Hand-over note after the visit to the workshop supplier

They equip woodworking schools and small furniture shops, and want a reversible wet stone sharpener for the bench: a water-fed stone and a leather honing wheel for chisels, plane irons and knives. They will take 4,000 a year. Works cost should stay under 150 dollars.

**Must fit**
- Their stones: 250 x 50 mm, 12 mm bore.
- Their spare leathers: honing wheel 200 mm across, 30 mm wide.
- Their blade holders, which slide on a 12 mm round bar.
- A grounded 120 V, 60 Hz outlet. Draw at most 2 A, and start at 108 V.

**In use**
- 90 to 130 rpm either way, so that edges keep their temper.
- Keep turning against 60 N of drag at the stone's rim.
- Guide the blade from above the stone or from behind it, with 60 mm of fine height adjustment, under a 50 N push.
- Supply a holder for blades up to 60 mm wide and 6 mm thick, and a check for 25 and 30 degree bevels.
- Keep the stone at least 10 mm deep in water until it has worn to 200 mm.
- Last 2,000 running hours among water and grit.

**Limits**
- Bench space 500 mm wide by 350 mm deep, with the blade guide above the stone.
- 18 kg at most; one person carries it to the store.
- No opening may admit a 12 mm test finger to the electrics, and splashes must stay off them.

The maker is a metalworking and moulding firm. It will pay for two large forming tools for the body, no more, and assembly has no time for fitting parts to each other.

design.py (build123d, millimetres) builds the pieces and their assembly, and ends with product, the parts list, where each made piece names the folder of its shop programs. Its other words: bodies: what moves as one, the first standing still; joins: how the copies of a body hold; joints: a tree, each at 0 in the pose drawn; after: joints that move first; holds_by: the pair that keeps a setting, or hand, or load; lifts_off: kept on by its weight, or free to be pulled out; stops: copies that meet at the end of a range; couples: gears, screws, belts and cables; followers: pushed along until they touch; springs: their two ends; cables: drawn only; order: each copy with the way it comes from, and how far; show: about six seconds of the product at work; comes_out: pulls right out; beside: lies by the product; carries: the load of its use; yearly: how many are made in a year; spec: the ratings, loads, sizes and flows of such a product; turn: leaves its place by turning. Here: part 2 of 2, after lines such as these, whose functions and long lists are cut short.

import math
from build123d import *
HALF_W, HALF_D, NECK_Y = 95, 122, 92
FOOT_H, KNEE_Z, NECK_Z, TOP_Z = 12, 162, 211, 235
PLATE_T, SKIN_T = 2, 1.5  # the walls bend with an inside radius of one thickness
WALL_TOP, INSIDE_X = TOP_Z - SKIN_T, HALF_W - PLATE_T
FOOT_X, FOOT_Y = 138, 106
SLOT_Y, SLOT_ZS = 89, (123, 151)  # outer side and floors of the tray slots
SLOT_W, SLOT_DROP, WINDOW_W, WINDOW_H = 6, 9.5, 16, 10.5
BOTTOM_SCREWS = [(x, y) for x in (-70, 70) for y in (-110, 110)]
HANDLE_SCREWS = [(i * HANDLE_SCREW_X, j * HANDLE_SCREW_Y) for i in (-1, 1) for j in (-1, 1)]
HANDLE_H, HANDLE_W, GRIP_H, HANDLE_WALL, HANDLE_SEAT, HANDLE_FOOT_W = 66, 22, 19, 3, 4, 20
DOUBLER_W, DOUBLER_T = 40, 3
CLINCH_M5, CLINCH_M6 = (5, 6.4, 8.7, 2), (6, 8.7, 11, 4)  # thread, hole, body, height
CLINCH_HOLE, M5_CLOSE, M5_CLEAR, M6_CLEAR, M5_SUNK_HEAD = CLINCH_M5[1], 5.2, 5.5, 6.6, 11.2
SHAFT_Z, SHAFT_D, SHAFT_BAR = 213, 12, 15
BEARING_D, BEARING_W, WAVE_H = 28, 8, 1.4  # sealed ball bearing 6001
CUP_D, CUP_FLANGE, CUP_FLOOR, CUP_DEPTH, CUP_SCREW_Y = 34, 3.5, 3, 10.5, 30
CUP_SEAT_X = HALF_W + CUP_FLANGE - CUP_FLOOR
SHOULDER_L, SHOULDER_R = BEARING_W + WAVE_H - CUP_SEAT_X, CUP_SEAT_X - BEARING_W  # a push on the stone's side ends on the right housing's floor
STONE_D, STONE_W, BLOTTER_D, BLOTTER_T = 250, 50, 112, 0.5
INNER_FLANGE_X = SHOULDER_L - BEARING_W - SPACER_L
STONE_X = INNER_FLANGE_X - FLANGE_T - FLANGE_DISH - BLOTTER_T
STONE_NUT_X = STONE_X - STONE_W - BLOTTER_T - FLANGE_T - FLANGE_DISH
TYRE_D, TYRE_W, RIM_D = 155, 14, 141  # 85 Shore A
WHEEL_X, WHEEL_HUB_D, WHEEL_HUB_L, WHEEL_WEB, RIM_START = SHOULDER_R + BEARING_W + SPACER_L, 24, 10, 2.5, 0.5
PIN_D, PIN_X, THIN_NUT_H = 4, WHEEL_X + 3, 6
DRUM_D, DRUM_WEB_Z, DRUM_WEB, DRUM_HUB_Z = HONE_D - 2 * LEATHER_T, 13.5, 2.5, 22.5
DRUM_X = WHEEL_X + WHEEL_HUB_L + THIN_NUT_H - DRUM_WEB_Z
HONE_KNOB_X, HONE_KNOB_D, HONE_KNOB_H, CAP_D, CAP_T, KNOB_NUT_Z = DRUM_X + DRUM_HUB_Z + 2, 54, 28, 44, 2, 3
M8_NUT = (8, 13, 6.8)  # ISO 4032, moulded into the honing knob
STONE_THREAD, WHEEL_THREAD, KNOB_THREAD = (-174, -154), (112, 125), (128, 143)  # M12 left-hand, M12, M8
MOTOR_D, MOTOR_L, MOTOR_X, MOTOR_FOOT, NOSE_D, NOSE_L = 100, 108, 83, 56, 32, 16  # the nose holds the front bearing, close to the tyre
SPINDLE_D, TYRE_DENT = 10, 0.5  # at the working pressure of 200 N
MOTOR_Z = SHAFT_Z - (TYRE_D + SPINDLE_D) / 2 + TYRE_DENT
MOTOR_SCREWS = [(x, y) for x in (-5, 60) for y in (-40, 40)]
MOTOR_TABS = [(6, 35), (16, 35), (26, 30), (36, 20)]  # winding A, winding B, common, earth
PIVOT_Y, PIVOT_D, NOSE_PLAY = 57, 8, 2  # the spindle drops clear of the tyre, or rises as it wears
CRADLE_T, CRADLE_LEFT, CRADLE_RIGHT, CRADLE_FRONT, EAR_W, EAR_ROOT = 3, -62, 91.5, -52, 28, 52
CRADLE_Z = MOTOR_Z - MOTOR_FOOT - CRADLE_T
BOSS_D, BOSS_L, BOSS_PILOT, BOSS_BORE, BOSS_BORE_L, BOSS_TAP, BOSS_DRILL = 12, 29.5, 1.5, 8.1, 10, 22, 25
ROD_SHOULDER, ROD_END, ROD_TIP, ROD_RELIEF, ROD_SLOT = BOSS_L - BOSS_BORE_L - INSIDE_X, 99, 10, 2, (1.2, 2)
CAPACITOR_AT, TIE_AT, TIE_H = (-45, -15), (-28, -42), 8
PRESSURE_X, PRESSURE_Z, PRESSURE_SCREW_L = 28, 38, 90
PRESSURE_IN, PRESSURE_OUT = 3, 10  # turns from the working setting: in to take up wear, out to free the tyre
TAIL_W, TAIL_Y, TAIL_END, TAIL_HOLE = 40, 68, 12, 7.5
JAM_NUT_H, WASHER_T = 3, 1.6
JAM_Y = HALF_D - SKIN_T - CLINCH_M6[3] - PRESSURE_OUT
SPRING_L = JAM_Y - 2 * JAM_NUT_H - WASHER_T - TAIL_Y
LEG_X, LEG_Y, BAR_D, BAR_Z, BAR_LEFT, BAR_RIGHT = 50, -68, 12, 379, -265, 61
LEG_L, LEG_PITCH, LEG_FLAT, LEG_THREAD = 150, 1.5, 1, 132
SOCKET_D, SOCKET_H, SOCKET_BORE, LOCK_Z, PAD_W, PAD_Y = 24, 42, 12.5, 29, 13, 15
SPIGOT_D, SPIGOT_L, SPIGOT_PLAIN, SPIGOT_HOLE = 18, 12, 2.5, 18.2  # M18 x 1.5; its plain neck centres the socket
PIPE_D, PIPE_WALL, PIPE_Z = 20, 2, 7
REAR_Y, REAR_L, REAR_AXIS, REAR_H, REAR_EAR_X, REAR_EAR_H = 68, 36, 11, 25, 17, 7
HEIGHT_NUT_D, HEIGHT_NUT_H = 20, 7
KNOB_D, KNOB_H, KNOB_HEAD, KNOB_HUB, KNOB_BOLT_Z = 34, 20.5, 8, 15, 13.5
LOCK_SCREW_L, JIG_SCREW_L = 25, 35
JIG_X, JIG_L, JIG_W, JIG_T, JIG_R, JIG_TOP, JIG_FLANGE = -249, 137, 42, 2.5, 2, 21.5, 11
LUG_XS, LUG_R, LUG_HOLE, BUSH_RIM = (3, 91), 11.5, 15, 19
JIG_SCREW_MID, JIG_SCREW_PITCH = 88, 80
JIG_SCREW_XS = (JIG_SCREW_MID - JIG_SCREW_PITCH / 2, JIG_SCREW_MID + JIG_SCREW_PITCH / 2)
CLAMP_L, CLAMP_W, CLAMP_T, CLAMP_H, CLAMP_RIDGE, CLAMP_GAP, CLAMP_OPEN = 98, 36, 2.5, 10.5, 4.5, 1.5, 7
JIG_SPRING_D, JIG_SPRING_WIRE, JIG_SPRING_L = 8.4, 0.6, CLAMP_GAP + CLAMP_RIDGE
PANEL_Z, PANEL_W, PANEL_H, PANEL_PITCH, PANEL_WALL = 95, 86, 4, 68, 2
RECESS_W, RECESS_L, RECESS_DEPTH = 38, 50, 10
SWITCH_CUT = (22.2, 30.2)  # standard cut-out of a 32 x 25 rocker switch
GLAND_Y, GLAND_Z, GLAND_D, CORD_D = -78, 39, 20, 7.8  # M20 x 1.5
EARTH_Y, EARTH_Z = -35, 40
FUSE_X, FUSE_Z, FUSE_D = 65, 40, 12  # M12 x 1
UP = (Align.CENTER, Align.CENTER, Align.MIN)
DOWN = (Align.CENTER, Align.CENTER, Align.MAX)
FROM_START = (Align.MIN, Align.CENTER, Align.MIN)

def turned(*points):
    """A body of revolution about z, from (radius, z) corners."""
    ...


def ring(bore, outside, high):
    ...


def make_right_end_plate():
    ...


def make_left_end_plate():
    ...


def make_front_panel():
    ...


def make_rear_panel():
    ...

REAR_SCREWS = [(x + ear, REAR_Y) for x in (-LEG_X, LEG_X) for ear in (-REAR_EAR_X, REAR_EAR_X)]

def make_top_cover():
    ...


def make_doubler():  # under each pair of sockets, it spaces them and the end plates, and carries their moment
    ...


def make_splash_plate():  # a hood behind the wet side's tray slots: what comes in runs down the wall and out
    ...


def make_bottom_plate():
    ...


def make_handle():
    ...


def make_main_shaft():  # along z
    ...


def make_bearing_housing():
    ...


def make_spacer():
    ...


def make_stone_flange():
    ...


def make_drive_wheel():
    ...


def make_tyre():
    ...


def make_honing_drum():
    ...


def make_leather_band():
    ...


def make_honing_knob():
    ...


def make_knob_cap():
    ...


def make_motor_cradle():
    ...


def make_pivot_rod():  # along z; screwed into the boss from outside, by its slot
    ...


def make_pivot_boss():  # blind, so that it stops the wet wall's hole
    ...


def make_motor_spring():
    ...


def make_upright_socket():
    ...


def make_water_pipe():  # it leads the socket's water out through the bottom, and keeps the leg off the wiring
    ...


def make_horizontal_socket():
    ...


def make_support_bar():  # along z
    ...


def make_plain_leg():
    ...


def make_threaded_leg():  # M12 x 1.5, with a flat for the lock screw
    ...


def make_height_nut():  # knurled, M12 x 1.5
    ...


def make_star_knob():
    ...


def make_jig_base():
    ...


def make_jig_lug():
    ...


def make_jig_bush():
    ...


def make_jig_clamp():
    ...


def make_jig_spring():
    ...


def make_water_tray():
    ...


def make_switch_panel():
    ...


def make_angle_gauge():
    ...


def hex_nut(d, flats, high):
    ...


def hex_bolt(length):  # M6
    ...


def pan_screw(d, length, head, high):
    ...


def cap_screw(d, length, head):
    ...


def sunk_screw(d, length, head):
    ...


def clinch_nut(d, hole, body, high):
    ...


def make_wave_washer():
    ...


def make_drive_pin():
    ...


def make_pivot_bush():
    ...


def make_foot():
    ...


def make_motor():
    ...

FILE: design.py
def make_motor_spindle():
    with BuildPart() as spindle:
        with Locations((0, 0, MOTOR_X - 20)):
            Cylinder(SPINDLE_D / 2, WHEEL_X + RIM_START + TYRE_W - MOTOR_X + 20, align=UP)
    return spindle.part


def make_capacitor():
    with BuildPart() as capacitor:
        add(turned((0, -10), (4, -10), (4, 0), (17.5, 0), (17.5, 70), (0, 70)))
        with Locations((0, 0, 70)):
            with GridLocations(16, 7, 2, 2):
                Box(6.3, 0.8, 9, align=UP)
    return capacitor.part

def make_switch_housing():
    with BuildPart() as housing:
        Box(25, 32, 2.2, align=UP)
        Box(SWITCH_CUT[0] - 0.3, SWITCH_CUT[1] - 0.3, 17, align=DOWN)
        with BuildSketch(Plane.YZ):  # snap wedges
            end = SWITCH_CUT[1] / 2 - 0.2
            Polygon((end, -PANEL_WALL), (end + 0.75, -PANEL_WALL - 0.4), (end, -11), align=None)
            mirror(about=Plane.YZ)
        extrude(amount=5, both=True)
        Box(20.5, 28, 11, mode=Mode.SUBTRACT)
        with Locations(Location((0, 0, 1.1), (0, 90, 0))):
            Cylinder(0.65, 21.4, mode=Mode.SUBTRACT)
        with Locations((0, 0, -17)):
            with GridLocations(11, 10, 2, 3):
                Box(6.3, 0.8, 9, align=DOWN)
    return housing.part


def make_switch_rocker():
    with BuildPart() as rocker:
        with BuildSketch(Plane.YZ):
            Polygon((0, 2.8), (13, 4.6), (13.4, -2), (-13.4, -2), (-13, 4.6), align=None)
        extrude(amount=10.1, both=True)
        Cylinder(0.6, 21.3, rotation=(0, 90, 0))
    return rocker.part


def make_switch_cover():
    with BuildPart() as cover:
        with BuildSketch():
            RectangleRounded(27, 34, 1.5)
        extrude(amount=9.5)
        fillet(cover.edges().group_by(Axis.Z)[-1], 1.4)
        Box(25, 32, 8.6, align=UP, mode=Mode.SUBTRACT)
        with Locations((0, 0, 9.5)):  # grip pips
            with GridLocations(6, 12, 3, 2):
                Cone(1.4, 0.8, 0.6, align=UP)
    return cover.part


def make_gland():
    with BuildPart() as gland:
        add(turned((0, -10), (GLAND_D / 2, -10), (GLAND_D / 2, 0), (12.5, 0), (12.5, 2), (11.5, 2), (11.5, 16), (10, 17), (10, 20), (0, 20)))
        with Locations((0, 0, 2)):
            with PolarLocations(11.5, 6):
                Box(2, 2, 12, align=UP)
        with Locations((0, 0, 20)):
            add(hex_nut(12, 19, 7))
        Hole(CORD_D / 2)
    return gland.part


def make_ring_terminal():
    with BuildPart() as terminal:
        add(ring(4.3, 8, 0.75))
        with Locations((3, 0, 0)):
            Box(5, 2.8, 0.75, align=FROM_START)
        with Locations(Location((7, 0, 1.65), (0, 90, 0))):
            add(ring(1.8, 4.3, 10))
    return terminal.part


def make_fuse_holder():
    with BuildPart() as holder:
        add(turned((0, -26), (5, -26), (5, -10), (FUSE_D / 2, -10), (FUSE_D / 2, 0), (7.5, 0), (7.5, 2), (6, 2), (6, 8), (0, 8)))
        with Locations((0, 0, 8)):
            Box(9, 1.2, 3, mode=Mode.SUBTRACT)
        with Locations((0, 0, -26)):
            with GridLocations(7, 0, 2, 1):
                Box(0.5, 4.8, 8, align=DOWN)
    return holder.part


def make_cable_tie():
    with BuildPart() as tie:
        Box(19, 19, TIE_H - 4, align=UP)
        with Locations(Location((-1.25, 0, TIE_H), (0, 90, 0))):
            add(ring(6.4, 8.6, 2.5))
    return tie.part


def make_plug():  # NEMA 5-15P
    with BuildPart() as plug:
        for z, w, d in ((0, 26, 27), (5, 26, 27), (26, 15, 13), (46, 10, 10)):
            with BuildSketch(Plane.XY.offset(z)):
                RectangleRounded(w, d, 0.3 * d)
        loft(ruled=True)
        with Locations((-6.35, 5.2), (6.35, 5.2)):
            Box(1.5, 6.35, 17.5, align=DOWN)
        with Locations((0, -6.7)):
            Cylinder(2.4, 20.6, align=DOWN)
    return plug.part


# ---------------------------------------------------------------- places

RIGHT, LEFT, FRONT, BACK, FLIP, HALF_TURN = Rot(0, 90, 0), Rot(0, -90, 0), Rot(90, 0, 0), Rot(-90, 0, 0), Rot(180, 0, 0), Rot(0, 0, 180)
SIDES = (HALF_TURN, Location())  # left, right
FEET = [(i * FOOT_X, j * FOOT_Y) for i in (-1, 1) for j in (-1, 1)]
JIG = Pos(JIG_X, LEG_Y, BAR_Z)
ACROSS = Location(Plane.YZ)
JIG_KNOB_Z = JIG_TOP + JIG_SPRING_L + CLAMP_T
LOCK_REACH = LOCK_SCREW_L - KNOB_BOLT_Z
KNOBS = [Pos(x, LEG_Y - BAR_D / 2 + flat - LOCK_REACH, TOP_Z + LOCK_Z) * FRONT * Rot(0, 0, turn) for x, flat, turn in ((-LEG_X, LEG_FLAT, 20), (LEG_X, 0, 10))]
KNOBS += [Pos(x, REAR_Y, TOP_Z + REAR_AXIS + BAR_D / 2 + LOCK_REACH) for x in (-LEG_X, LEG_X)]
KNOBS += [JIG * Pos(x, 0, JIG_KNOB_Z) for x in JIG_SCREW_XS]
KNOBS += [Pos(PRESSURE_X, HALF_D + PRESSURE_IN, PRESSURE_Z) * BACK]
PANEL = Pos(0, -HALF_D, PANEL_Z) * FRONT
SWITCH = PANEL * Pos(0, 0, PANEL_H - RECESS_DEPTH)
EARTH = Pos(INSIDE_X, EARTH_Y, EARTH_Z) * LEFT
CAPACITOR = Pos(*CAPACITOR_AT, CRADLE_Z + CRADLE_T)
TIE = Pos(*TIE_AT, CRADLE_Z + CRADLE_T) * Rot(0, 0, 90)
WALL_TIE = Pos(INSIDE_X, 10, 28) * LEFT * Rot(0, 0, 90)
FUSE = Pos(FUSE_X, HALF_D, FUSE_Z) * BACK
PLUG = Pos(380, -45, 13) * LEFT


def on_shaft(x, way=RIGHT):
    return Pos(x, 0, SHAFT_Z) * way


def on_pivot(x, way=RIGHT):
    return Pos(x, PIVOT_Y, MOTOR_Z) * way


def on_pressure(y):
    return Pos(PRESSURE_X, y, PRESSURE_Z) * FRONT


if __name__ == "__main__":
    housing, spacer, flange, pipe, knob = make_bearing_housing(), make_spacer(), make_stone_flange(), make_water_pipe(), make_star_knob()
    upright, horizontal, lug, bush, jig_spring = make_upright_socket(), make_horizontal_socket(), make_jig_lug(), make_jig_bush(), make_jig_spring()
    clinch, splash, pivot_bush, foot, terminal = clinch_nut(*CLINCH_M5), make_splash_plate(), make_pivot_bush(), make_foot(), make_ring_terminal()
    inner_ring, outer_ring, blotter = ring(SHAFT_D, 17.1, BEARING_W), ring(17.7, BEARING_D, BEARING_W), ring(SHAFT_D, BLOTTER_D, BLOTTER_T)
    sunk_m5, m5x10, m5x14, tapping = sunk_screw(5, 10, M5_SUNK_HEAD), pan_screw(5, 10, 9.5, 3.7), pan_screw(5, 14, 9.5, 3.7), pan_screw(4.2, 9.5, 8, 3.1)
    cap_m5, cap_m6, lock_screw, jig_screw = cap_screw(5, 10, 8.5), cap_screw(6, 12, 10), hex_bolt(LOCK_SCREW_L), hex_bolt(JIG_SCREW_L)
    nut_m5, weld_nut, nut_m8, nut_m18, washer_m5 = hex_nut(5, 8, 4.7), hex_nut(6, 11, 5), hex_nut(*M8_NUT), hex_nut(SPIGOT_D, 24, 6), ring(5.3, 12, 1)
    doubler, cable_tie, nut_m4, jam_nut = make_doubler(), make_cable_tie(), hex_nut(4, 7, 3.2), hex_nut(6, 10, JAM_NUT_H)
    bearings = [on_shaft(SHOULDER_L, LEFT), on_shaft(SHOULDER_R)]
    assembly = Compound(children=[
        Pos(HALF_W, 0, 0) * make_right_end_plate(),  # Right end plate-1
        Pos(-HALF_W, 0, 0) * HALF_TURN * make_left_end_plate(),  # Left end plate-1
        HALF_TURN * make_front_panel(),  # Front panel-1
        Pos(0, 0, 0) * make_rear_panel(),  # Rear panel-1
        Pos(0, 0, TOP_Z) * make_top_cover(),  # Top cover-1
        *[Pos(0, y, WALL_TOP - DOUBLER_T) * doubler for y in (LEG_Y, REAR_Y)],  # Doubler
        *[Pos(-INSIDE_X, side * (SLOT_Y - WINDOW_W / 2), 0) * splash for side in (-1, 1)],  # Splash plate
        Pos(0, 0, FOOT_H - SKIN_T) * make_bottom_plate(),  # Bottom plate-1
        *[Pos(x, y, FOOT_H - SKIN_T) * FLIP * tapping for x, y in BOTTOM_SCREWS],  # Bottom screw
        *[Pos(x, y, FOOT_H) * foot for x, y in FEET],  # Foot
        *[Pos(x, y, FOOT_H - 3.4) * FLIP * m5x14 for x, y in FEET],  # Foot screw
        *[Pos(x, y, FOOT_H + PLATE_T) * washer_m5 for x, y in FEET],  # Foot washer
        *[Pos(x, y, FOOT_H + PLATE_T + 1) * nut_m5 for x, y in FEET],  # Foot nut
        Pos(0, 0, TOP_Z) * make_handle(),  # Handle-1
        *[Pos(x, y, TOP_Z + HANDLE_SEAT) * cap_m5 for x, y in HANDLE_SCREWS],  # Handle screw
        *[Pos(x, y, WALL_TOP) * FLIP * clinch for x, y in HANDLE_SCREWS],  # Clinch nut
        *[side * Pos(INSIDE_X, y, SHAFT_Z) * LEFT * clinch for side in SIDES for y in (-CUP_SCREW_Y, CUP_SCREW_Y)],  # Clinch nut
        on_shaft(0) * make_main_shaft(),  # Main shaft-1
        *[side * on_shaft(HALF_W, LEFT) * Rot(0, 0, 90) * housing for side in SIDES],  # Bearing housing
        *[side * Pos(HALF_W + CUP_FLANGE, y, SHAFT_Z) * RIGHT * sunk_m5 for side in SIDES for y in (-CUP_SCREW_Y, CUP_SCREW_Y)],  # Housing screw
        *[place * inner_ring for place in bearings],  # Inner ring
        *[place * outer_ring for place in bearings],  # Outer ring
        on_shaft(-CUP_SEAT_X) * make_wave_washer(),  # Wave washer-1
        *[place * Pos(0, 0, BEARING_W) * spacer for place in bearings],  # Spacer
        on_shaft(INNER_FLANGE_X, LEFT) * flange,  # Stone flange-1
        on_shaft(STONE_NUT_X) * flange,  # Stone flange-2

        on_shaft(STONE_X, LEFT) * ring(SHAFT_D, STONE_D, STONE_W),  # Stone-1
        on_shaft(STONE_X) * blotter,  # Blotter-1
        on_shaft(STONE_X - STONE_W, LEFT) * blotter,  # Blotter-2
        on_shaft(STONE_NUT_X, LEFT) * hex_nut(12, 18, 10.8),  # Stone nut-1
        Pos(PIN_X, 0, SHAFT_Z + WHEEL_HUB_D / 2) * make_drive_pin(),  # Drive pin-1
        on_shaft(WHEEL_X) * Rot(0, 0, 90) * make_drive_wheel(),  # Drive wheel-1
        on_shaft(WHEEL_X + RIM_START) * make_tyre(),  # Tyre-1
        on_shaft(WHEEL_X + WHEEL_HUB_L) * hex_nut(12, 18, THIN_NUT_H),  # Wheel nut-1
        on_shaft(DRUM_X) * Rot(0, 0, 90) * make_honing_drum(),  # Honing drum-1
        on_shaft(DRUM_X) * Rot(0, 0, 60) * make_leather_band(),  # Leather band-1
        on_shaft(DRUM_X + DRUM_HUB_Z) * ring(8.4, 24, 2),  # Knob washer-1
        on_shaft(HONE_KNOB_X) * make_honing_knob(),  # Honing knob-1
        on_shaft(HONE_KNOB_X + KNOB_NUT_Z) * nut_m8,  # Knob nut-1
        on_shaft(HONE_KNOB_X + HONE_KNOB_H - CAP_T) * make_knob_cap(),  # Knob cap-1
        Pos(0, 0, CRADLE_Z) * make_motor_cradle(),  # Motor cradle-1
        Pos(0, 0, MOTOR_Z) * make_motor(),  # Motor-1
        Pos(0, 0, MOTOR_Z) * RIGHT * make_motor_spindle(),  # Motor spindle-1
        *[Pos(x, y, CRADLE_Z) * FLIP * cap_m6 for x, y in MOTOR_SCREWS],  # Motor screw
        CAPACITOR * make_capacitor(),  # Capacitor-1
        Pos(*CAPACITOR_AT, CRADLE_Z) * FLIP * hex_nut(8, 13, 4),  # Capacitor nut-1
        *[place * cable_tie for place in (TIE, WALL_TIE)],  # Cable tie
        on_pivot(0) * make_pivot_rod(),  # Pivot rod-1
        on_pivot(-INSIDE_X) * make_pivot_boss(),  # Pivot boss-1
        on_pivot(CRADLE_LEFT, LEFT) * pivot_bush,  # Pivot bush-1
        on_pivot(CRADLE_RIGHT) * pivot_bush,  # Pivot bush-2
        on_pressure(HALF_D - SKIN_T) * clinch_nut(*CLINCH_M6),  # Pressure nut-1
        KNOBS[6] * Pos(0, 0, KNOB_BOLT_Z) * hex_bolt(PRESSURE_SCREW_L),  # Pressure screw-1
        *[on_pressure(JAM_Y - k * JAM_NUT_H) * jam_nut for k in (0, 1)],  # Jam nut
        on_pressure(JAM_Y - 2 * JAM_NUT_H) * ring(6.4, 18, WASHER_T),  # Pressure washer-1
        on_pressure(TAIL_Y + SPRING_L) * make_motor_spring(),  # Motor spring-1
        *[Pos(x, LEG_Y, TOP_Z) * upright for x in (-LEG_X, LEG_X)],  # Upright socket
        *[Pos(x, LEG_Y, WALL_TOP - DOUBLER_T) * FLIP * nut_m18 for x in (-LEG_X, LEG_X)],  # Socket nut
        *[Pos(x, LEG_Y, PIPE_Z) * pipe for x in (-LEG_X, LEG_X)],  # Water pipe
        *[Pos(x, REAR_Y, TOP_Z) * horizontal for x in (-LEG_X, LEG_X)],  # Horizontal socket
        *[Pos(x, y, WALL_TOP - DOUBLER_T) * FLIP * m5x10 for x, y in REAR_SCREWS],  # Socket screw
        *[place * knob for place in KNOBS],  # Star knob
        *[place * Pos(0, 0, KNOB_BOLT_Z) * lock_screw for place in KNOBS[:4]],  # Lock screw
        *[place * Pos(0, 0, KNOB_BOLT_Z) * jig_screw for place in KNOBS[4:6]],  # Jig screw
        Pos(0, LEG_Y, BAR_Z) * RIGHT * make_support_bar(),  # Support bar-1
        Pos(-LEG_X, LEG_Y, BAR_Z) * make_threaded_leg(),  # Threaded leg-1
        Pos(LEG_X, LEG_Y, BAR_Z) * make_plain_leg(),  # Plain leg-1
        Pos(-LEG_X, LEG_Y, TOP_Z + SOCKET_H) * make_height_nut(),  # Height nut-1
        JIG * Pos(0, 0, JIG_TOP) * make_jig_base(),  # Jig base-1
        *[JIG * Pos(x, 0, 0) * ACROSS * lug for x in LUG_XS],  # Jig lug
        *[JIG * Pos(x + JIG_T, 0, 0) * ACROSS * bush for x in LUG_XS],  # Jig bush
        *[JIG * Pos(x, 0, JIG_TOP - JIG_T) * FLIP * weld_nut for x in JIG_SCREW_XS],  # Weld nut
        *[JIG * Pos(x, 0, JIG_TOP) * jig_spring for x in JIG_SCREW_XS],  # Jig spring
        JIG * Pos(JIG_SCREW_MID, 0, JIG_TOP + CLAMP_GAP) * make_jig_clamp(),  # Jig clamp-1
        Pos(-HALF_W, 0, 0) * make_water_tray(),  # Water tray-1
        PANEL * make_switch_panel(),  # Switch panel-1
        *[PANEL * place * Pos(0, 0, PANEL_WALL) * tapping for place in GridLocations(PANEL_PITCH, PANEL_PITCH, 2, 2)],  # Panel screw
        SWITCH * make_switch_housing(),  # Switch housing-1
        SWITCH * Pos(0, 0, 1.1) * make_switch_rocker(),  # Switch rocker-1
        SWITCH * make_switch_cover(),  # Switch cover-1
        Pos(HALF_W, GLAND_Y, GLAND_Z) * RIGHT * make_gland(),  # Cable gland-1
        Pos(INSIDE_X, GLAND_Y, GLAND_Z) * LEFT * hex_nut(GLAND_D, 26, 6),  # Gland nut-1
        EARTH * turned((0, 0), (2.75, 0), (2.75, 1), (2, 1), (2, 12), (0, 12)),  # Earth stud-1
        EARTH * Pos(0, 0, 1) * ring(4.3, 8, 0.5),  # Lock washer-1
        EARTH * Pos(0, 0, 1.5) * Rot(0, 0, -90) * terminal,  # Earth lug-1
        EARTH * Pos(0, 0, 2.25) * nut_m4,  # Earth nut-1
        EARTH * Pos(0, 0, 5.45) * terminal,  # Earth lug-2
        EARTH * Pos(0, 0, 6.2) * nut_m4,  # Earth nut-2
        FUSE * make_fuse_holder(),  # Fuse holder-1
        FUSE * Pos(0, 0, -SKIN_T) * FLIP * hex_nut(FUSE_D, 18, THIN_NUT_H),  # Fuse nut-1
        PLUG * make_plug(),  # Plug-1
        Pos(0, 0, TOP_Z) * make_angle_gauge(),  # Angle gauge-1
    ])


# ---------------------------------------------------------------- product

def made(name, material, finish, **more):
    return {name: {"folder": name.lower().replace(" ", "_"), "material": material, "finish": finish, **more}}


def bought(name, kind, **more):
    return {name: {"bought": kind, **more}}


def thread(male, d, pitch, start, end):
    return {"male": male, "d": d, "pitch": pitch, "from": start, "to": end}


def along_z(male, d, pitch, low, high):
    return thread(male, d, pitch, [0, 0, low], [0, 0, high])


def copies(name, *numbers):
    return [f"{name}-{n}" for n in numbers or [1]]


def put(names, way=None, travel=30, **more):
    return {"put": names, **({"from": way, "travel": travel} if way else {}), **more}


def wire(colour, *stations, d=2.4):
    return {"d": d, "finish": f"{colour} plastic", "through": [[body, list(at), list(way)] for body, at, way in stations]}


def at(place, *point):
    return list((place * Pos(*point)).position)


PX, NX, PY, NY, PZ, NZ = [1, 0, 0], [-1, 0, 0], [0, 1, 0], [0, -1, 0], [0, 0, 1], [0, 0, -1]
BLACK, PLASTIC, ORANGE, CHROME, ZINC = "#141414 paint", "#1c1c1e plastic", "#ff7f0e plastic", "chrome", "zinc steel"
STEEL, STRONG, SHEET, CASTING = "mild steel S235", "structural steel S355", "steel DC01", "aluminium A380"
STONE = "aluminium oxide wet grinding wheel 250 x 50 x 12, 220 grit, with blotters"
MOTOR = ("reversible 4-pole capacitor induction motor 120 V 60 Hz 1.6 A 120 W, 1750 rpm, with thermal cut-out, "
         "hardened 10 mm spindle in ball bearings, for a radial load of 350 N at 10 mm from the nose")
ROCKER = "rocker switch 32 x 25, cut-out 30.2 x 22.2, 2-pole on-off-on, 16 A 250 V, with splash cover"
GLAND = "ribbed nylon cable gland with strain relief, thread M20 x 1.5, for 6 to 9 mm cord"
KNOB_NAMES = ["left lock", "right lock", "left rear lock", "right rear lock", "left jig knob", "right jig knob", "pressure knob"]
KNOB_SCREWS = copies("Lock screw", 1, 2, 3, 4) + copies("Jig screw", 1, 2) + ["Pressure screw-1"]
KNOB_WAYS = [NY, NY, PZ, PZ, PZ, PZ, PY]
UNLOCKED = {"left lock": 360, "right lock": 360}
LIFT = (-45, 28)  # from the jig just clear of a new stone to the legs' last hold under the lock screws; for a worn stone they go on down the pipes
SWING = round(math.degrees(NOSE_PLAY / PIVOT_Y), 1)

CORD_END = ("frame", (INSIDE_X - 8, GLAND_Y, GLAND_Z), NX)
switch_tab = lambda x, y, way: ("frame", at(SWITCH, x, y, -26), way)
capacitor_tab = lambda x, y, way: ("cradle", at(CAPACITOR, x, y, 79), way)
tied = lambda y, z: ("cradle", at(TIE, 0, y, TIE_H + z), PY)
past_capacitor = lambda x, y: [("cradle", (x, -15, CRADLE_Z + 6), PY), ("cradle", (x - 25, y, CRADLE_Z + 40), PZ)]
along_wall = lambda side, way: ("frame", at(WALL_TIE, 0, side, TIE_H), way)
fuse_tab = lambda x, way: ("frame", at(FUSE, x, 0, -34), way)
motor_tab = lambda k: ("cradle", (MOTOR_X - MOTOR_L - 9, MOTOR_TABS[k][0], MOTOR_Z + MOTOR_TABS[k][1]), PX)

product = {
    "name": "Reversible 250 mm wet and dry sharpener",
    "yearly": 4000,
    "pieces": {
        **made("Right end plate", SHEET, BLACK), **made("Left end plate", SHEET, BLACK),
        **made("Front panel", SHEET, BLACK), **made("Rear panel", SHEET, BLACK),
        **made("Top cover", SHEET, BLACK), **made("Bottom plate", SHEET, BLACK), **made("Doubler", STEEL, BLACK),
        **made("Splash plate", SHEET, BLACK), **made("Water pipe", "PVC", "dark grey plastic"),
        **made("Handle", "PA6-GF30", PLASTIC),
        **made("Main shaft", "stainless steel 303", "stainless steel",
               threads=[along_z(True, 12, 1.75, *STONE_THREAD), along_z(True, 12, 1.75, *WHEEL_THREAD), along_z(True, 8, 1.25, *KNOB_THREAD)]),
        **made("Bearing housing", CASTING, "aluminium"), **made("Spacer", "stainless steel 303", "stainless steel"),
        **made("Stone flange", STRONG, ZINC), **made("Drive wheel", CASTING, "aluminium"), **made("Tyre", "rubber NR", "black rubber"),
        **made("Honing drum", "ABS", PLASTIC), **made("Leather band", "leather", "#d9a066 leather"),
        **made("Honing knob", "ABS", ORANGE), **made("Knob cap", "ABS", ORANGE),
        **made("Motor cradle", STEEL, ZINC), **made("Motor spring", "spring steel", "blackened steel"),
        **made("Pivot boss", STEEL, BLACK, threads=[along_z(False, 6, 1, BOSS_L - BOSS_TAP, BOSS_L - BOSS_BORE_L)]),
        **made("Pivot rod", "free-cutting steel 11SMnPb30", ZINC, threads=[along_z(True, 6, 1, ROD_SHOULDER - ROD_TIP, ROD_SHOULDER - ROD_RELIEF)]),
        **made("Upright socket", CASTING, BLACK,
               threads=[along_z(True, SPIGOT_D, 1.5, -SPIGOT_L, -SPIGOT_PLAIN), thread(False, 6, 1, [0, -PAD_Y, LOCK_Z], [0, -SOCKET_BORE / 2, LOCK_Z])]),
        **made("Horizontal socket", CASTING, BLACK), **made("Star knob", "PA6-GF30", ORANGE),
        **made("Support bar", STRONG, CHROME), **made("Plain leg", STRONG, CHROME),
        **made("Threaded leg", STRONG, CHROME, threads=[along_z(True, BAR_D, LEG_PITCH, -LEG_L, LEG_THREAD - LEG_L)]),
        **made("Height nut", "free-cutting steel 11SMnPb30", ZINC, threads=[along_z(False, BAR_D, LEG_PITCH, 0, HEIGHT_NUT_H)]),
        **made("Jig base", STRONG, CHROME), **made("Jig lug", SHEET, CHROME), **made("Jig clamp", STRONG, CHROME),
        **made("Jig bush", "acetal (POM)", "dark grey plastic"), **made("Jig spring", "stainless steel 304", "stainless steel"),
        **made("Water tray", "PP", "#2a2a2a plastic"), **made("Switch panel", "ABS V0", ORANGE), **made("Angle gauge", "ABS", ORANGE),
        **bought("Bottom screw", "TAPPING 4.2x9.5"), **bought("Panel screw", "TAPPING 4.2x9.5"),
        **bought("Foot", "rubber foot 25 x 12, screw hole M5, 14 kg", material="rubber", finish="black rubber", grams=6),
        **bought("Foot screw", "ISO7045 M5x14"), **bought("Foot nut", "ISO4032 M5"),
        **bought("Foot washer", "plain washer 5.3 x 12 x 1, for M5", material="steel", finish=ZINC, grams=0.7),
        **bought("Handle screw", "ISO4762 M5x10"), **bought("Clinch nut", "CLINCH M5"), **bought("Housing screw", "ISO10642 M5x10"),
        **bought("Inner ring", "BEARING 6001"), **bought("Outer ring", "BEARING 6001"),
        **bought("Wave washer", "wave spring washer 27.6 x 23 x 0.3 for a 28 mm bore, 2.6 high when free, 40 N at 1.4", material="spring steel", finish="bright steel", grams=0.4, flexible=True),
        **bought("Stone", STONE, material="ceramic", finish="#76828f stone", grams=4800),
        **bought("Blotter", STONE, material="card", finish="#1c1c1e card", grams=3),
        **bought("Stone nut", "hexagon nut M12 left-hand, stainless", material="stainless steel", finish="stainless steel", grams=14, threads=[along_z(False, 12, 1.75, 0, 10.8)]),
        **bought("Drive pin", "slotted spring pin ISO 8752 4 x 24, heavy duty, 11.24 kN", material="spring steel", finish="oiled spring steel", grams=1.4),
        **bought("Wheel nut", "ISO4035 M12"), **bought("Knob nut", "ISO4032 M8"),
        **bought("Knob washer", "large or penny washer ISO7093 M8, 24 x 2, zinc steel", material="steel", finish=ZINC, grams=6),
        **bought("Motor", MOTOR, material="steel with copper", finish=BLACK, grams=3300,
                 threads=[thread(False, 6, 1, [x, y, -MOTOR_FOOT], [x, y, 14 - MOTOR_FOOT]) for x, y in MOTOR_SCREWS]),
        **bought("Motor spindle", MOTOR, material="hardened steel", finish="steel", grams=33),
        **bought("Motor screw", "ISO4762 M6x12"), **bought("Capacitor nut", "ISO4035 M8"),
        **bought("Capacitor", "motor run capacitor 18 uF 300 V, 35 x 70, tags, M8 stud", material="pp filled with film and resin", finish="white plastic", grams=80,
                 threads=[along_z(True, 8, 1.25, -10, 0)]),
        **bought("Pivot bush", "flanged plain bush 8 x 10 x 5.5, flange 15, plastic", material="filled pa6 with solid lubricant", finish="dark grey plastic", grams=0.4),
        **bought("Pressure screw", "ISO4017 M6x90"), **bought("Pressure nut", "CLINCH M6"), **bought("Jam nut", "ISO4035 M6"),
        **bought("Pressure washer", "large or penny washer ISO7093 M6, 18 x 1.6, zinc steel", material="steel", finish=ZINC, grams=2.8),
        **bought("Socket screw", "ISO7045 M5x10"),
        **bought("Socket nut", "thin hexagon nut M18 x 1.5, 24 across flats", material="steel", finish=ZINC, grams=11, threads=[along_z(False, SPIGOT_D, 1.5, 0, 6)]),
        **bought("Lock screw", "ISO4017 M6x25"), **bought("Jig screw", "ISO4017 M6x35"),
        **bought("Weld nut", "hexagon weld nut DIN 929 M6", material=STEEL, finish=CHROME, grams=3, threads=[along_z(False, 6, 1, 0, 5)]),
        **bought("Switch housing", ROCKER, material="pa66", finish="black plastic", grams=13),
        **bought("Switch rocker", ROCKER, material="pa66", finish="#b3202a plastic", grams=4),
        **bought("Switch cover", ROCKER, material="silicone", finish="clear", grams=2),
        **bought("Cable gland", GLAND, material="pa6", finish="black plastic", grams=13, threads=[along_z(True, GLAND_D, 1.5, -10, 0)]),
        **bought("Gland nut", "lock nut M20 x 1.5 for a cable gland, nylon", material="pa6", finish="black plastic", grams=2, threads=[along_z(False, GLAND_D, 1.5, 0, 6)]),
        **bought("Earth stud", "weld stud M4 x 12, ISO 13918 PT, steel 4.8, copper plated", material=STEEL, finish="copper", grams=1, threads=[along_z(True, 4, 0.7, 2, 12)]),
        **bought("Lock washer", "serrated lock washer DIN 6798 A 4.3", material="spring steel", finish=ZINC, grams=0.1),
        **bought("Cable tie", "cable tie 2.5 x 100 on a self-adhesive mount 19 x 19, nylon", material="pa66", finish="white plastic", grams=1),
        **bought("Earth lug", "insulated ring terminal for an M4 stud, 18 AWG", material="copper, tinned", finish="tin", grams=0.6),
        **bought("Earth nut", "ISO4032 M4"), **bought("Fuse nut", "ISO4035 M12x1"),
        **bought("Fuse holder", "touch-proof panel fuse holder 5 x 20, thread M12 x 1, 250 V, with fuse T 3.15 A", material="pbt", finish="black plastic", grams=6,
                 threads=[along_z(True, FUSE_D, 1, -10, 0)]),
        **bought("Plug", "moulded earthed mains plug NEMA 5-15P on 1.8 m of SJT 18/3 cord, 125 V 10 A", material="pvc", finish="black plastic", grams=170),
    },
    "bodies": {
        "frame": ["Right end plate-1"],
        "wheels": ["Main shaft-1", *copies("Inner ring", 1, 2), *copies("Spacer", 1, 2), *copies("Stone flange", 1, 2), "Stone-1", *copies("Blotter", 1, 2),
                   "Stone nut-1", "Drive pin-1", "Drive wheel-1", "Tyre-1", "Wheel nut-1", "Honing drum-1", "Leather band-1",
                   "Knob washer-1", "Honing knob-1", "Knob nut-1", "Knob cap-1"],
        "cradle": ["Motor cradle-1", "Motor-1", *copies("Motor screw", 1, 2, 3, 4), "Capacitor-1", "Capacitor nut-1", "Cable tie-1", *copies("Pivot bush", 1, 2)],
        "spindle": ["Motor spindle-1"],
        "rocker": ["Switch rocker-1"],
        "support": ["Support bar-1", "Threaded leg-1", "Plain leg-1"],
        "height nut": ["Height nut-1"],
        "jig": ["Jig base-1", *copies("Jig lug", 1, 2), *copies("Jig bush", 1, 2), *copies("Weld nut", 1, 2), *copies("Jig spring", 1, 2)],
        "clamp": ["Jig clamp-1"],
        **{name: [f"Star knob-{k + 1}", KNOB_SCREWS[k]] for k, name in enumerate(KNOB_NAMES[:6])},
        "pressure knob": ["Star knob-7", "Pressure screw-1", *copies("Jam nut", 1, 2), "Pressure washer-1"],
    },

    "joins": [
        *[[end, other, "weld"] for end in ("Right end plate-1", "Left end plate-1") for other in ("Front panel-1", "Rear panel-1", "Top cover-1")],  # MIG stitches inside
        ["Front panel-1", "Top cover-1", "weld"], ["Rear panel-1", "Top cover-1", "weld"],
        *[[name, other, "weld"] for name in copies("Doubler", 1, 2) for other in ("Top cover-1", "Right end plate-1", "Left end plate-1")],
        ["Pivot boss-1", "Left end plate-1", "weld"],
        *[[name, "Left end plate-1", "weld"] for name in copies("Splash plate", 1, 2)],  # two spots each
        *[[f"Water pipe-{n}", f"Upright socket-{n}", "glue"] for n in (1, 2)],  # silicone sealant, so that they twist off for a motor change
        ["Pressure nut-1", "Rear panel-1", "press"],
        ["Earth stud-1", "Right end plate-1", "weld"],  # capacitor discharge
        *[[f"Clinch nut-{k + 1}", sheet, "press"] for k, sheet in enumerate(["Top cover-1"] * 4 + ["Left end plate-1"] * 2 + ["Right end plate-1"] * 2)],
        *[[name, "Main shaft-1", "press"] for name in (*copies("Inner ring", 1, 2), "Drive pin-1")],
        ["Tyre-1", "Drive wheel-1", "glue"], ["Leather band-1", "Honing drum-1", "glue"],
        ["Honing knob-1", "Knob nut-1", "overmould"], ["Knob cap-1", "Honing knob-1", "glue"],
        *[[name, "Motor cradle-1", "press"] for name in copies("Pivot bush", 1, 2)],  # the boss and the right end plate keep them in
        *[[f"Star knob-{k + 1}", screw, "overmould"] for k, screw in enumerate(KNOB_SCREWS)],
        ["Threaded leg-1", "Support bar-1", "weld"], ["Plain leg-1", "Support bar-1", "weld"],  # TIG fillets
        *[[name, "Jig base-1", "weld"] for name in (*copies("Jig lug", 1, 2), *copies("Weld nut", 1, 2))],  # TIG; the nuts by projection
        *[[f"Jig bush-{n}", f"Jig lug-{n}", "snap"] for n in (1, 2)],
        ["Switch housing-1", "Switch panel-1", "snap"], ["Cable tie-1", "Motor cradle-1", "glue"], ["Cable tie-2", "Right end plate-1", "glue"],
        ["Water tray-1", "Left end plate-1", "rests"],
        ["Angle gauge-1", "Top cover-1", "rests"],
    ],
    "joints": [
        {"name": "swing", "type": "hinge", "on": "frame", "moves": "cradle", "at": [0, PIVOT_Y, MOTOR_Z], "axis": PX,
         "range": [-SWING, SWING], "holds_by": ["Motor spindle-1", "Tyre-1"]},
        {"name": "pressure knob", "type": "screw", "on": "frame", "moves": "pressure knob", "at": at(KNOBS[6], 0, 0, 0), "axis": PY, "pitch": 1,
         "range": [-360 * PRESSURE_IN, 360 * PRESSURE_OUT]},
        {"name": "motor", "type": "hinge", "on": "cradle", "moves": "spindle", "at": [MOTOR_X, 0, MOTOR_Z], "axis": PX},
        {"name": "wheels", "type": "hinge", "on": "frame", "moves": "wheels", "at": [0, 0, SHAFT_Z], "axis": PX},
        {"name": "switch", "type": "hinge", "on": "frame", "moves": "rocker", "at": at(SWITCH, 0, 0, 1.1), "axis": PX, "range": [-8, 8],
         "holds_by": ["Switch rocker-1", "Switch housing-1"]},
        *[{"name": name, "type": "screw", "on": "frame", "moves": name, "at": at(place, 0, 0, 0), "axis": way, "pitch": 1, "range": [0, 360 * 11], "comes_out": True}
          for name, place, way in zip(KNOB_NAMES[:4], KNOBS, KNOB_WAYS)],
        {"name": "height nut", "type": "hinge", "on": "frame", "moves": "height nut", "at": [-LEG_X, LEG_Y, TOP_Z + SOCKET_H], "axis": NZ,
         "range": [360 * mm / LEG_PITCH for mm in LIFT], "after": UNLOCKED, "lifts_off": True},
        {"name": "lift", "type": "slide", "on": "frame", "moves": "support", "at": [-LEG_X, LEG_Y, TOP_Z], "axis": PZ, "range": list(LIFT),
         "after": UNLOCKED, "comes_out": True, "holds_by": ["Lock screw-2", "Plain leg-1"]},
        {"name": "jig", "type": "turn-slide", "on": "support", "moves": "jig", "at": at(JIG, 0, 0, 0), "axis": PX,
         "range": {"slide": [-10, 98], "turn": [-180, 180]}, "comes_out": True, "holds_by": "hand"},
        {"name": "left jig knob", "type": "screw", "on": "jig", "moves": "left jig knob", "at": at(KNOBS[4], 0, 0, 0), "axis": PZ, "pitch": 1,
         "range": [0, 360 * 13], "comes_out": True},
        {"name": "right jig knob", "type": "screw", "on": "jig", "moves": "right jig knob", "at": at(KNOBS[5], 0, 0, 0), "axis": PZ, "pitch": 1,
         "range": [-360 * CLAMP_GAP, 360 * 13], "after": {"left jig knob": 360 * 13}, "comes_out": True},
        {"name": "clamp", "type": "turn-slide", "on": "jig", "moves": "clamp", "at": at(JIG, JIG_SCREW_XS[1], 0, JIG_KNOB_Z), "axis": PZ, "about": PY,
         "range": {"slide": [-CLAMP_GAP, CLAMP_OPEN], "turn": [0, 1.5]}, "after": {"left jig knob": 360 * 13}, "comes_out": True},
    ],
    "stops": [
        {"joint": "pressure knob", "at": -360 * PRESSURE_IN, "between": ["Star knob-7", "Rear panel-1"]},
        {"joint": "pressure knob", "at": 360 * PRESSURE_OUT, "between": ["Jam nut-1", "Pressure nut-1"]},
    ],
    "couples": [
        {"follows": "wheels", "drive": "motor", "ratio": -SPINDLE_D / TYRE_D, "between": ["Tyre-1", "Motor spindle-1"], "friction": True},
        {"follows": "lift", "drive": "height nut", "ratio": LEG_PITCH / 360, "between": ["Threaded leg-1", "Height nut-1"]},
    ],
    "followers": [{"joint": "clamp.slide", "between": ["Jig clamp-1", "Star knob-6"], "toward": 1}],
    "springs": [
        {"copy": "Motor spring-1", "from": ["pressure knob", [PRESSURE_X, TAIL_Y + SPRING_L, PRESSURE_Z]], "to": ["cradle", [PRESSURE_X, TAIL_Y, PRESSURE_Z]]},
        *[{"copy": f"Jig spring-{k + 1}", "from": ["jig", at(JIG, x, 0, JIG_TOP)], "to": ["clamp", at(JIG, x, 0, JIG_TOP + JIG_SPRING_L)]} for k, x in enumerate(JIG_SCREW_XS)],
    ],
    # The cores end in fully insulated receptacles, which are left off; the cord's three cores leave its sheath unbroken
    "cables": [
        wire("black", ("frame", at(PLUG, 0, 0, 46), NX), ("frame", (235, -52, 30), (-1, -0.15, 0.25)), ("frame", (170, -68, 41), (-1, -0.25, 0.05)), ("frame", (HALF_W + 27, GLAND_Y, GLAND_Z), NX), CORD_END, d=CORD_D),
        wire("black", CORD_END, ("frame", (75, -58, 28), PY), along_wall(1.3, PY), fuse_tab(3.5, PY)),  # live to the fuse
        wire("black", fuse_tab(-3.5, NY), along_wall(-1.3, NY), ("frame", (70, -70, 22), NY), ("frame", (25, -88, 45), (-1, 0, 1)), switch_tab(5.5, 0, NY)),  # and on to one pole
        wire("white", CORD_END, ("frame", (LEG_X, -92, 40), NX), ("frame", (0, -84, 50), (-1, 0.3, 0.6)), switch_tab(-5.5, 0, NY)),  # neutral to the other
        wire("green", CORD_END, ("frame", (72, -80, 55), PZ), ("frame", (84, -62, 58), (0.5, 0, -1)), ("frame", at(EARTH, 0, -17, 3.15), PY)),  # earth, with slack, to a nut of its own
        wire("green", ("frame", at(EARTH, 17, 0, 7.1), PZ), ("frame", (86, -55, 64), NY), ("frame", (LEG_X, -88, 70), NX), ("frame", (-12, -70, 76), (-1, 0.8, 0.4)),
             tied(-1.3, -1.3), *past_capacitor(-19.5, 36), motor_tab(3)),
        wire("red", switch_tab(5.5, 10, PY), tied(-1.3, 1.3), ("cradle", (-33, -38, CRADLE_Z + 75), PZ), capacitor_tab(8, -3.5, NZ)),  # the two throws feed one winding each
        wire("blue", switch_tab(5.5, -10, PY), tied(1.3, 1.3), ("cradle", (-42, -42, CRADLE_Z + 75), PZ), capacitor_tab(-8, -3.5, NZ)),
        wire("red", capacitor_tab(8, 3.5, PZ), motor_tab(0)),
        wire("blue", capacitor_tab(-8, 3.5, PZ), motor_tab(1)),
        wire("white", switch_tab(-5.5, -10, PY), switch_tab(-5.5, 10, NY)),  # neutral reaches the common lead in both run positions
        wire("white", switch_tab(-5.5, 10, PY), ("frame", (-22, -70, 100), (-0.5, 0.5, -1)), tied(1.3, -1.3), *past_capacitor(-22.5, 26), motor_tab(2)),
    ],
    # Motor, housing, socket and foot screws, the pivot rod and the wheel, socket and capacitor nuts take thread-locking adhesive, which is left off
    "order": [
        {"group": "housing", "steps": [
            {"group": "right wall", "steps": [put(["Right end plate-1"]), put(["Earth stud-1", *copies("Clinch nut", 7, 8)], NX)]},
            {"group": "left wall", "steps": [put(["Left end plate-1"]), put(["Pivot boss-1", *copies("Clinch nut", 5, 6)], PX), put(copies("Splash plate", 1, 2), PX)]},
            {"group": "rear wall", "steps": [put(["Rear panel-1"]), put(["Pressure nut-1"], NY)]},
            {"group": "cover", "steps": [put(["Top cover-1"]), put(copies("Clinch nut", 1, 2, 3, 4), NZ)]},
            # The end plates are drawn up against the doublers' ends; pins through the sockets' holes then locate the cover
            put(["@right wall"]), put(copies("Doubler", 1, 2), NX), put(["@left wall"], NX), put(["@rear wall"], PY), put(["Front panel-1"], NY), put(["@cover"], PZ)]},
        put(["@housing"]),
        put([*copies("Upright socket", 1, 2), *copies("Horizontal socket", 1, 2), "Handle-1"], PZ),
        put([*copies("Socket nut", 1, 2), *copies("Socket screw", 1, 2, 3, 4)], NZ, 230),  # tightened with a two-pin gauge in each pair of bores
        put(copies("Handle screw", 1, 2, 3, 4), PZ),
        {"group": "shaft", "steps": [put(["Main shaft-1"]), put(["Inner ring-1", "Outer ring-1"], NX, 100), put(["Inner ring-2", "Outer ring-2"], PX, 70)]},
        {"group": "left cup", "steps": [put(["Bearing housing-1"]), put(["Wave washer-1"], PX)]},
        put(["@left cup"], NX), put(copies("Housing screw", 1, 2), NX),
        put(["@shaft"], PX, 300), put(["Bearing housing-2"], PX, 70), put(copies("Housing screw", 3, 4), PX),
        {"group": "drive", "steps": [
            put(["Motor cradle-1"]), put(["Pivot bush-1"], NX), put(["Pivot bush-2"], PX),
            put(["Capacitor-1", "Cable tie-1"], PZ), put(["Motor-1", "Motor spindle-1"], PZ, 80), put([*copies("Motor screw", 1, 2, 3, 4), "Capacitor nut-1"], NZ)]},
        # The nose goes into its slot; the cradle then turns about it, up between the boss and the wall
        put(["@drive"], turn={"at": [0, 0, MOTOR_Z], "axis": PX, "angle": -25}, path=[[-23.5, 0, 0], [0, 0, -190]]),
        put(["Pivot rod-1"], PX, 200),
        put(["Spacer-2"], PX, 60), put(["Drive pin-1"], PZ),
        {"group": "drive wheel", "steps": [put(["Drive wheel-1"]), put(["Tyre-1"], NX)]},
        put(["@drive wheel"], PX, 50), put(["Wheel nut-1"], PX, 40),
        put(["Cable gland-1"], PX), put(["Gland nut-1"], NX, 15), put(["Plug-1"], PZ),  # its cord is fed through the gland
        *[put([name], NX, 15) for name in ("Lock washer-1", "Earth lug-1", "Earth nut-1", "Earth lug-2", "Earth nut-2")],
        put(["Fuse holder-1"], PY, 40), put(["Fuse nut-1"], path=[[0, -40, 0], [0, 0, -60]]), put(["Cable tie-2"], NX, 15),
        {"group": "switch", "steps": [put(["Switch panel-1"]), put(["Switch housing-1", "Switch rocker-1", "Switch cover-1"], NY, 40)]},
        put(["@switch"], NY, 40), put(copies("Panel screw", 1, 2, 3, 4), NY),
        # Each star knob is moulded round its screw, not pushed on
        *[{"group": name, "steps": [put([KNOB_SCREWS[k]]), put([f"Star knob-{k + 1}"], KNOB_WAYS[k])]} for k, name in enumerate(KNOB_NAMES)],
        # Nuts, washer and slack spring are threaded on the pressure screw as it goes in; the nuts are then jammed
        *[put([name], path=[[0, 0, -17], [0, -15, 0], [0, 0, -30]]) for name in ("Pressure washer-1", "Jam nut-2", "Jam nut-1")],
        put(["Motor spring-1"], NZ, 45), put(["@pressure knob"], PY, 80),
        put(copies("Water pipe", 1, 2), NZ, 220),
        put(["Bottom plate-1"], NZ), put(copies("Bottom screw", 1, 2, 3, 4), NZ),
        put(copies("Foot", 1, 2, 3, 4), NZ), put(copies("Foot screw", 1, 2, 3, 4), NZ),
        put(copies("Foot washer", 1, 2, 3, 4), PZ), put(copies("Foot nut", 1, 2, 3, 4), PZ),
        {"group": "honing wheel", "steps": [put(["Honing drum-1"]), put(["Leather band-1"], in_place="wound")]},
        put(["@honing wheel"], PX, 50), put(["Knob washer-1"], PX),
        {"group": "honing knob", "steps": [put(["Knob nut-1"]), put(["Honing knob-1"], PX), put(["Knob cap-1"], PX)]},  # the knob is moulded round its nut
        put(["@honing knob"], PX),
        put(["Spacer-1"], NX, 90), put(["Stone flange-1"], NX, 80), put(["Stone-1", *copies("Blotter", 1, 2)], NX, 80),
        put(["Stone flange-2"], NX), put(["Stone nut-1"], NX),
        put(["Water tray-1"], path=[[0, 0, SLOT_DROP + 0.5], [-6, 0, 0], [0, 0, -56], [-90, 0, 0]]),
        put(["Angle gauge-1"], path=[[0, 0, 10], [0, 140, 0]]),
        {"group": "support", "steps": [put(["Support bar-1"]), put(["Threaded leg-1", "Plain leg-1"], NZ), put(["Height nut-1"], NZ, 70)]},
        put(["@support"], PZ, 70),
        *[put([f"@{name}"], way) for name, way in zip(KNOB_NAMES[:4], KNOB_WAYS)],
        {"group": "jig", "steps": [
            put(["Jig base-1"]), put([*copies("Jig lug", 1, 2), *copies("Weld nut", 1, 2)], NZ), put(copies("Jig bush", 1, 2), PX, 10),
            put(copies("Jig spring", 1, 2), PZ), put(["Jig clamp-1"], PZ), put(["@left jig knob"], PZ), put(["@right jig knob"], PZ)]},
        put(["@jig"], NX, 170),
    ],
    "show": [
        {"move": {"jig.turn": -35}, "seconds": 0.6},
        {"move": {"switch": 8}, "seconds": 0.3},
        {"move": {"motor": 16740, "jig.slide": 60}, "seconds": 2, "steady": True},
        {"move": {"switch": 0}, "seconds": 0.4},
        {"move": {"switch": -8}, "seconds": 0.3},
        {"move": {"motor": 0, "jig.slide": 0}, "seconds": 2, "steady": True},
        {"move": {"switch": 0, "jig.turn": 0}, "seconds": 0.5},
    ],
    "beside": ["Plug-1"],
    "carries": [{"on": ["Support bar-1"], "newtons": 60}],
    "spec": {"volts": 120, "watts": 190, "grams": 15300,
             "work": [{"drive": "height nut", "by": "finger", "out": "lift", "travel": LIFT[1] - LIFT[0], "newtons": 12}],
             "loads": [{"on": "Handle-1", "newtons": 160, "way": PZ}]},
}
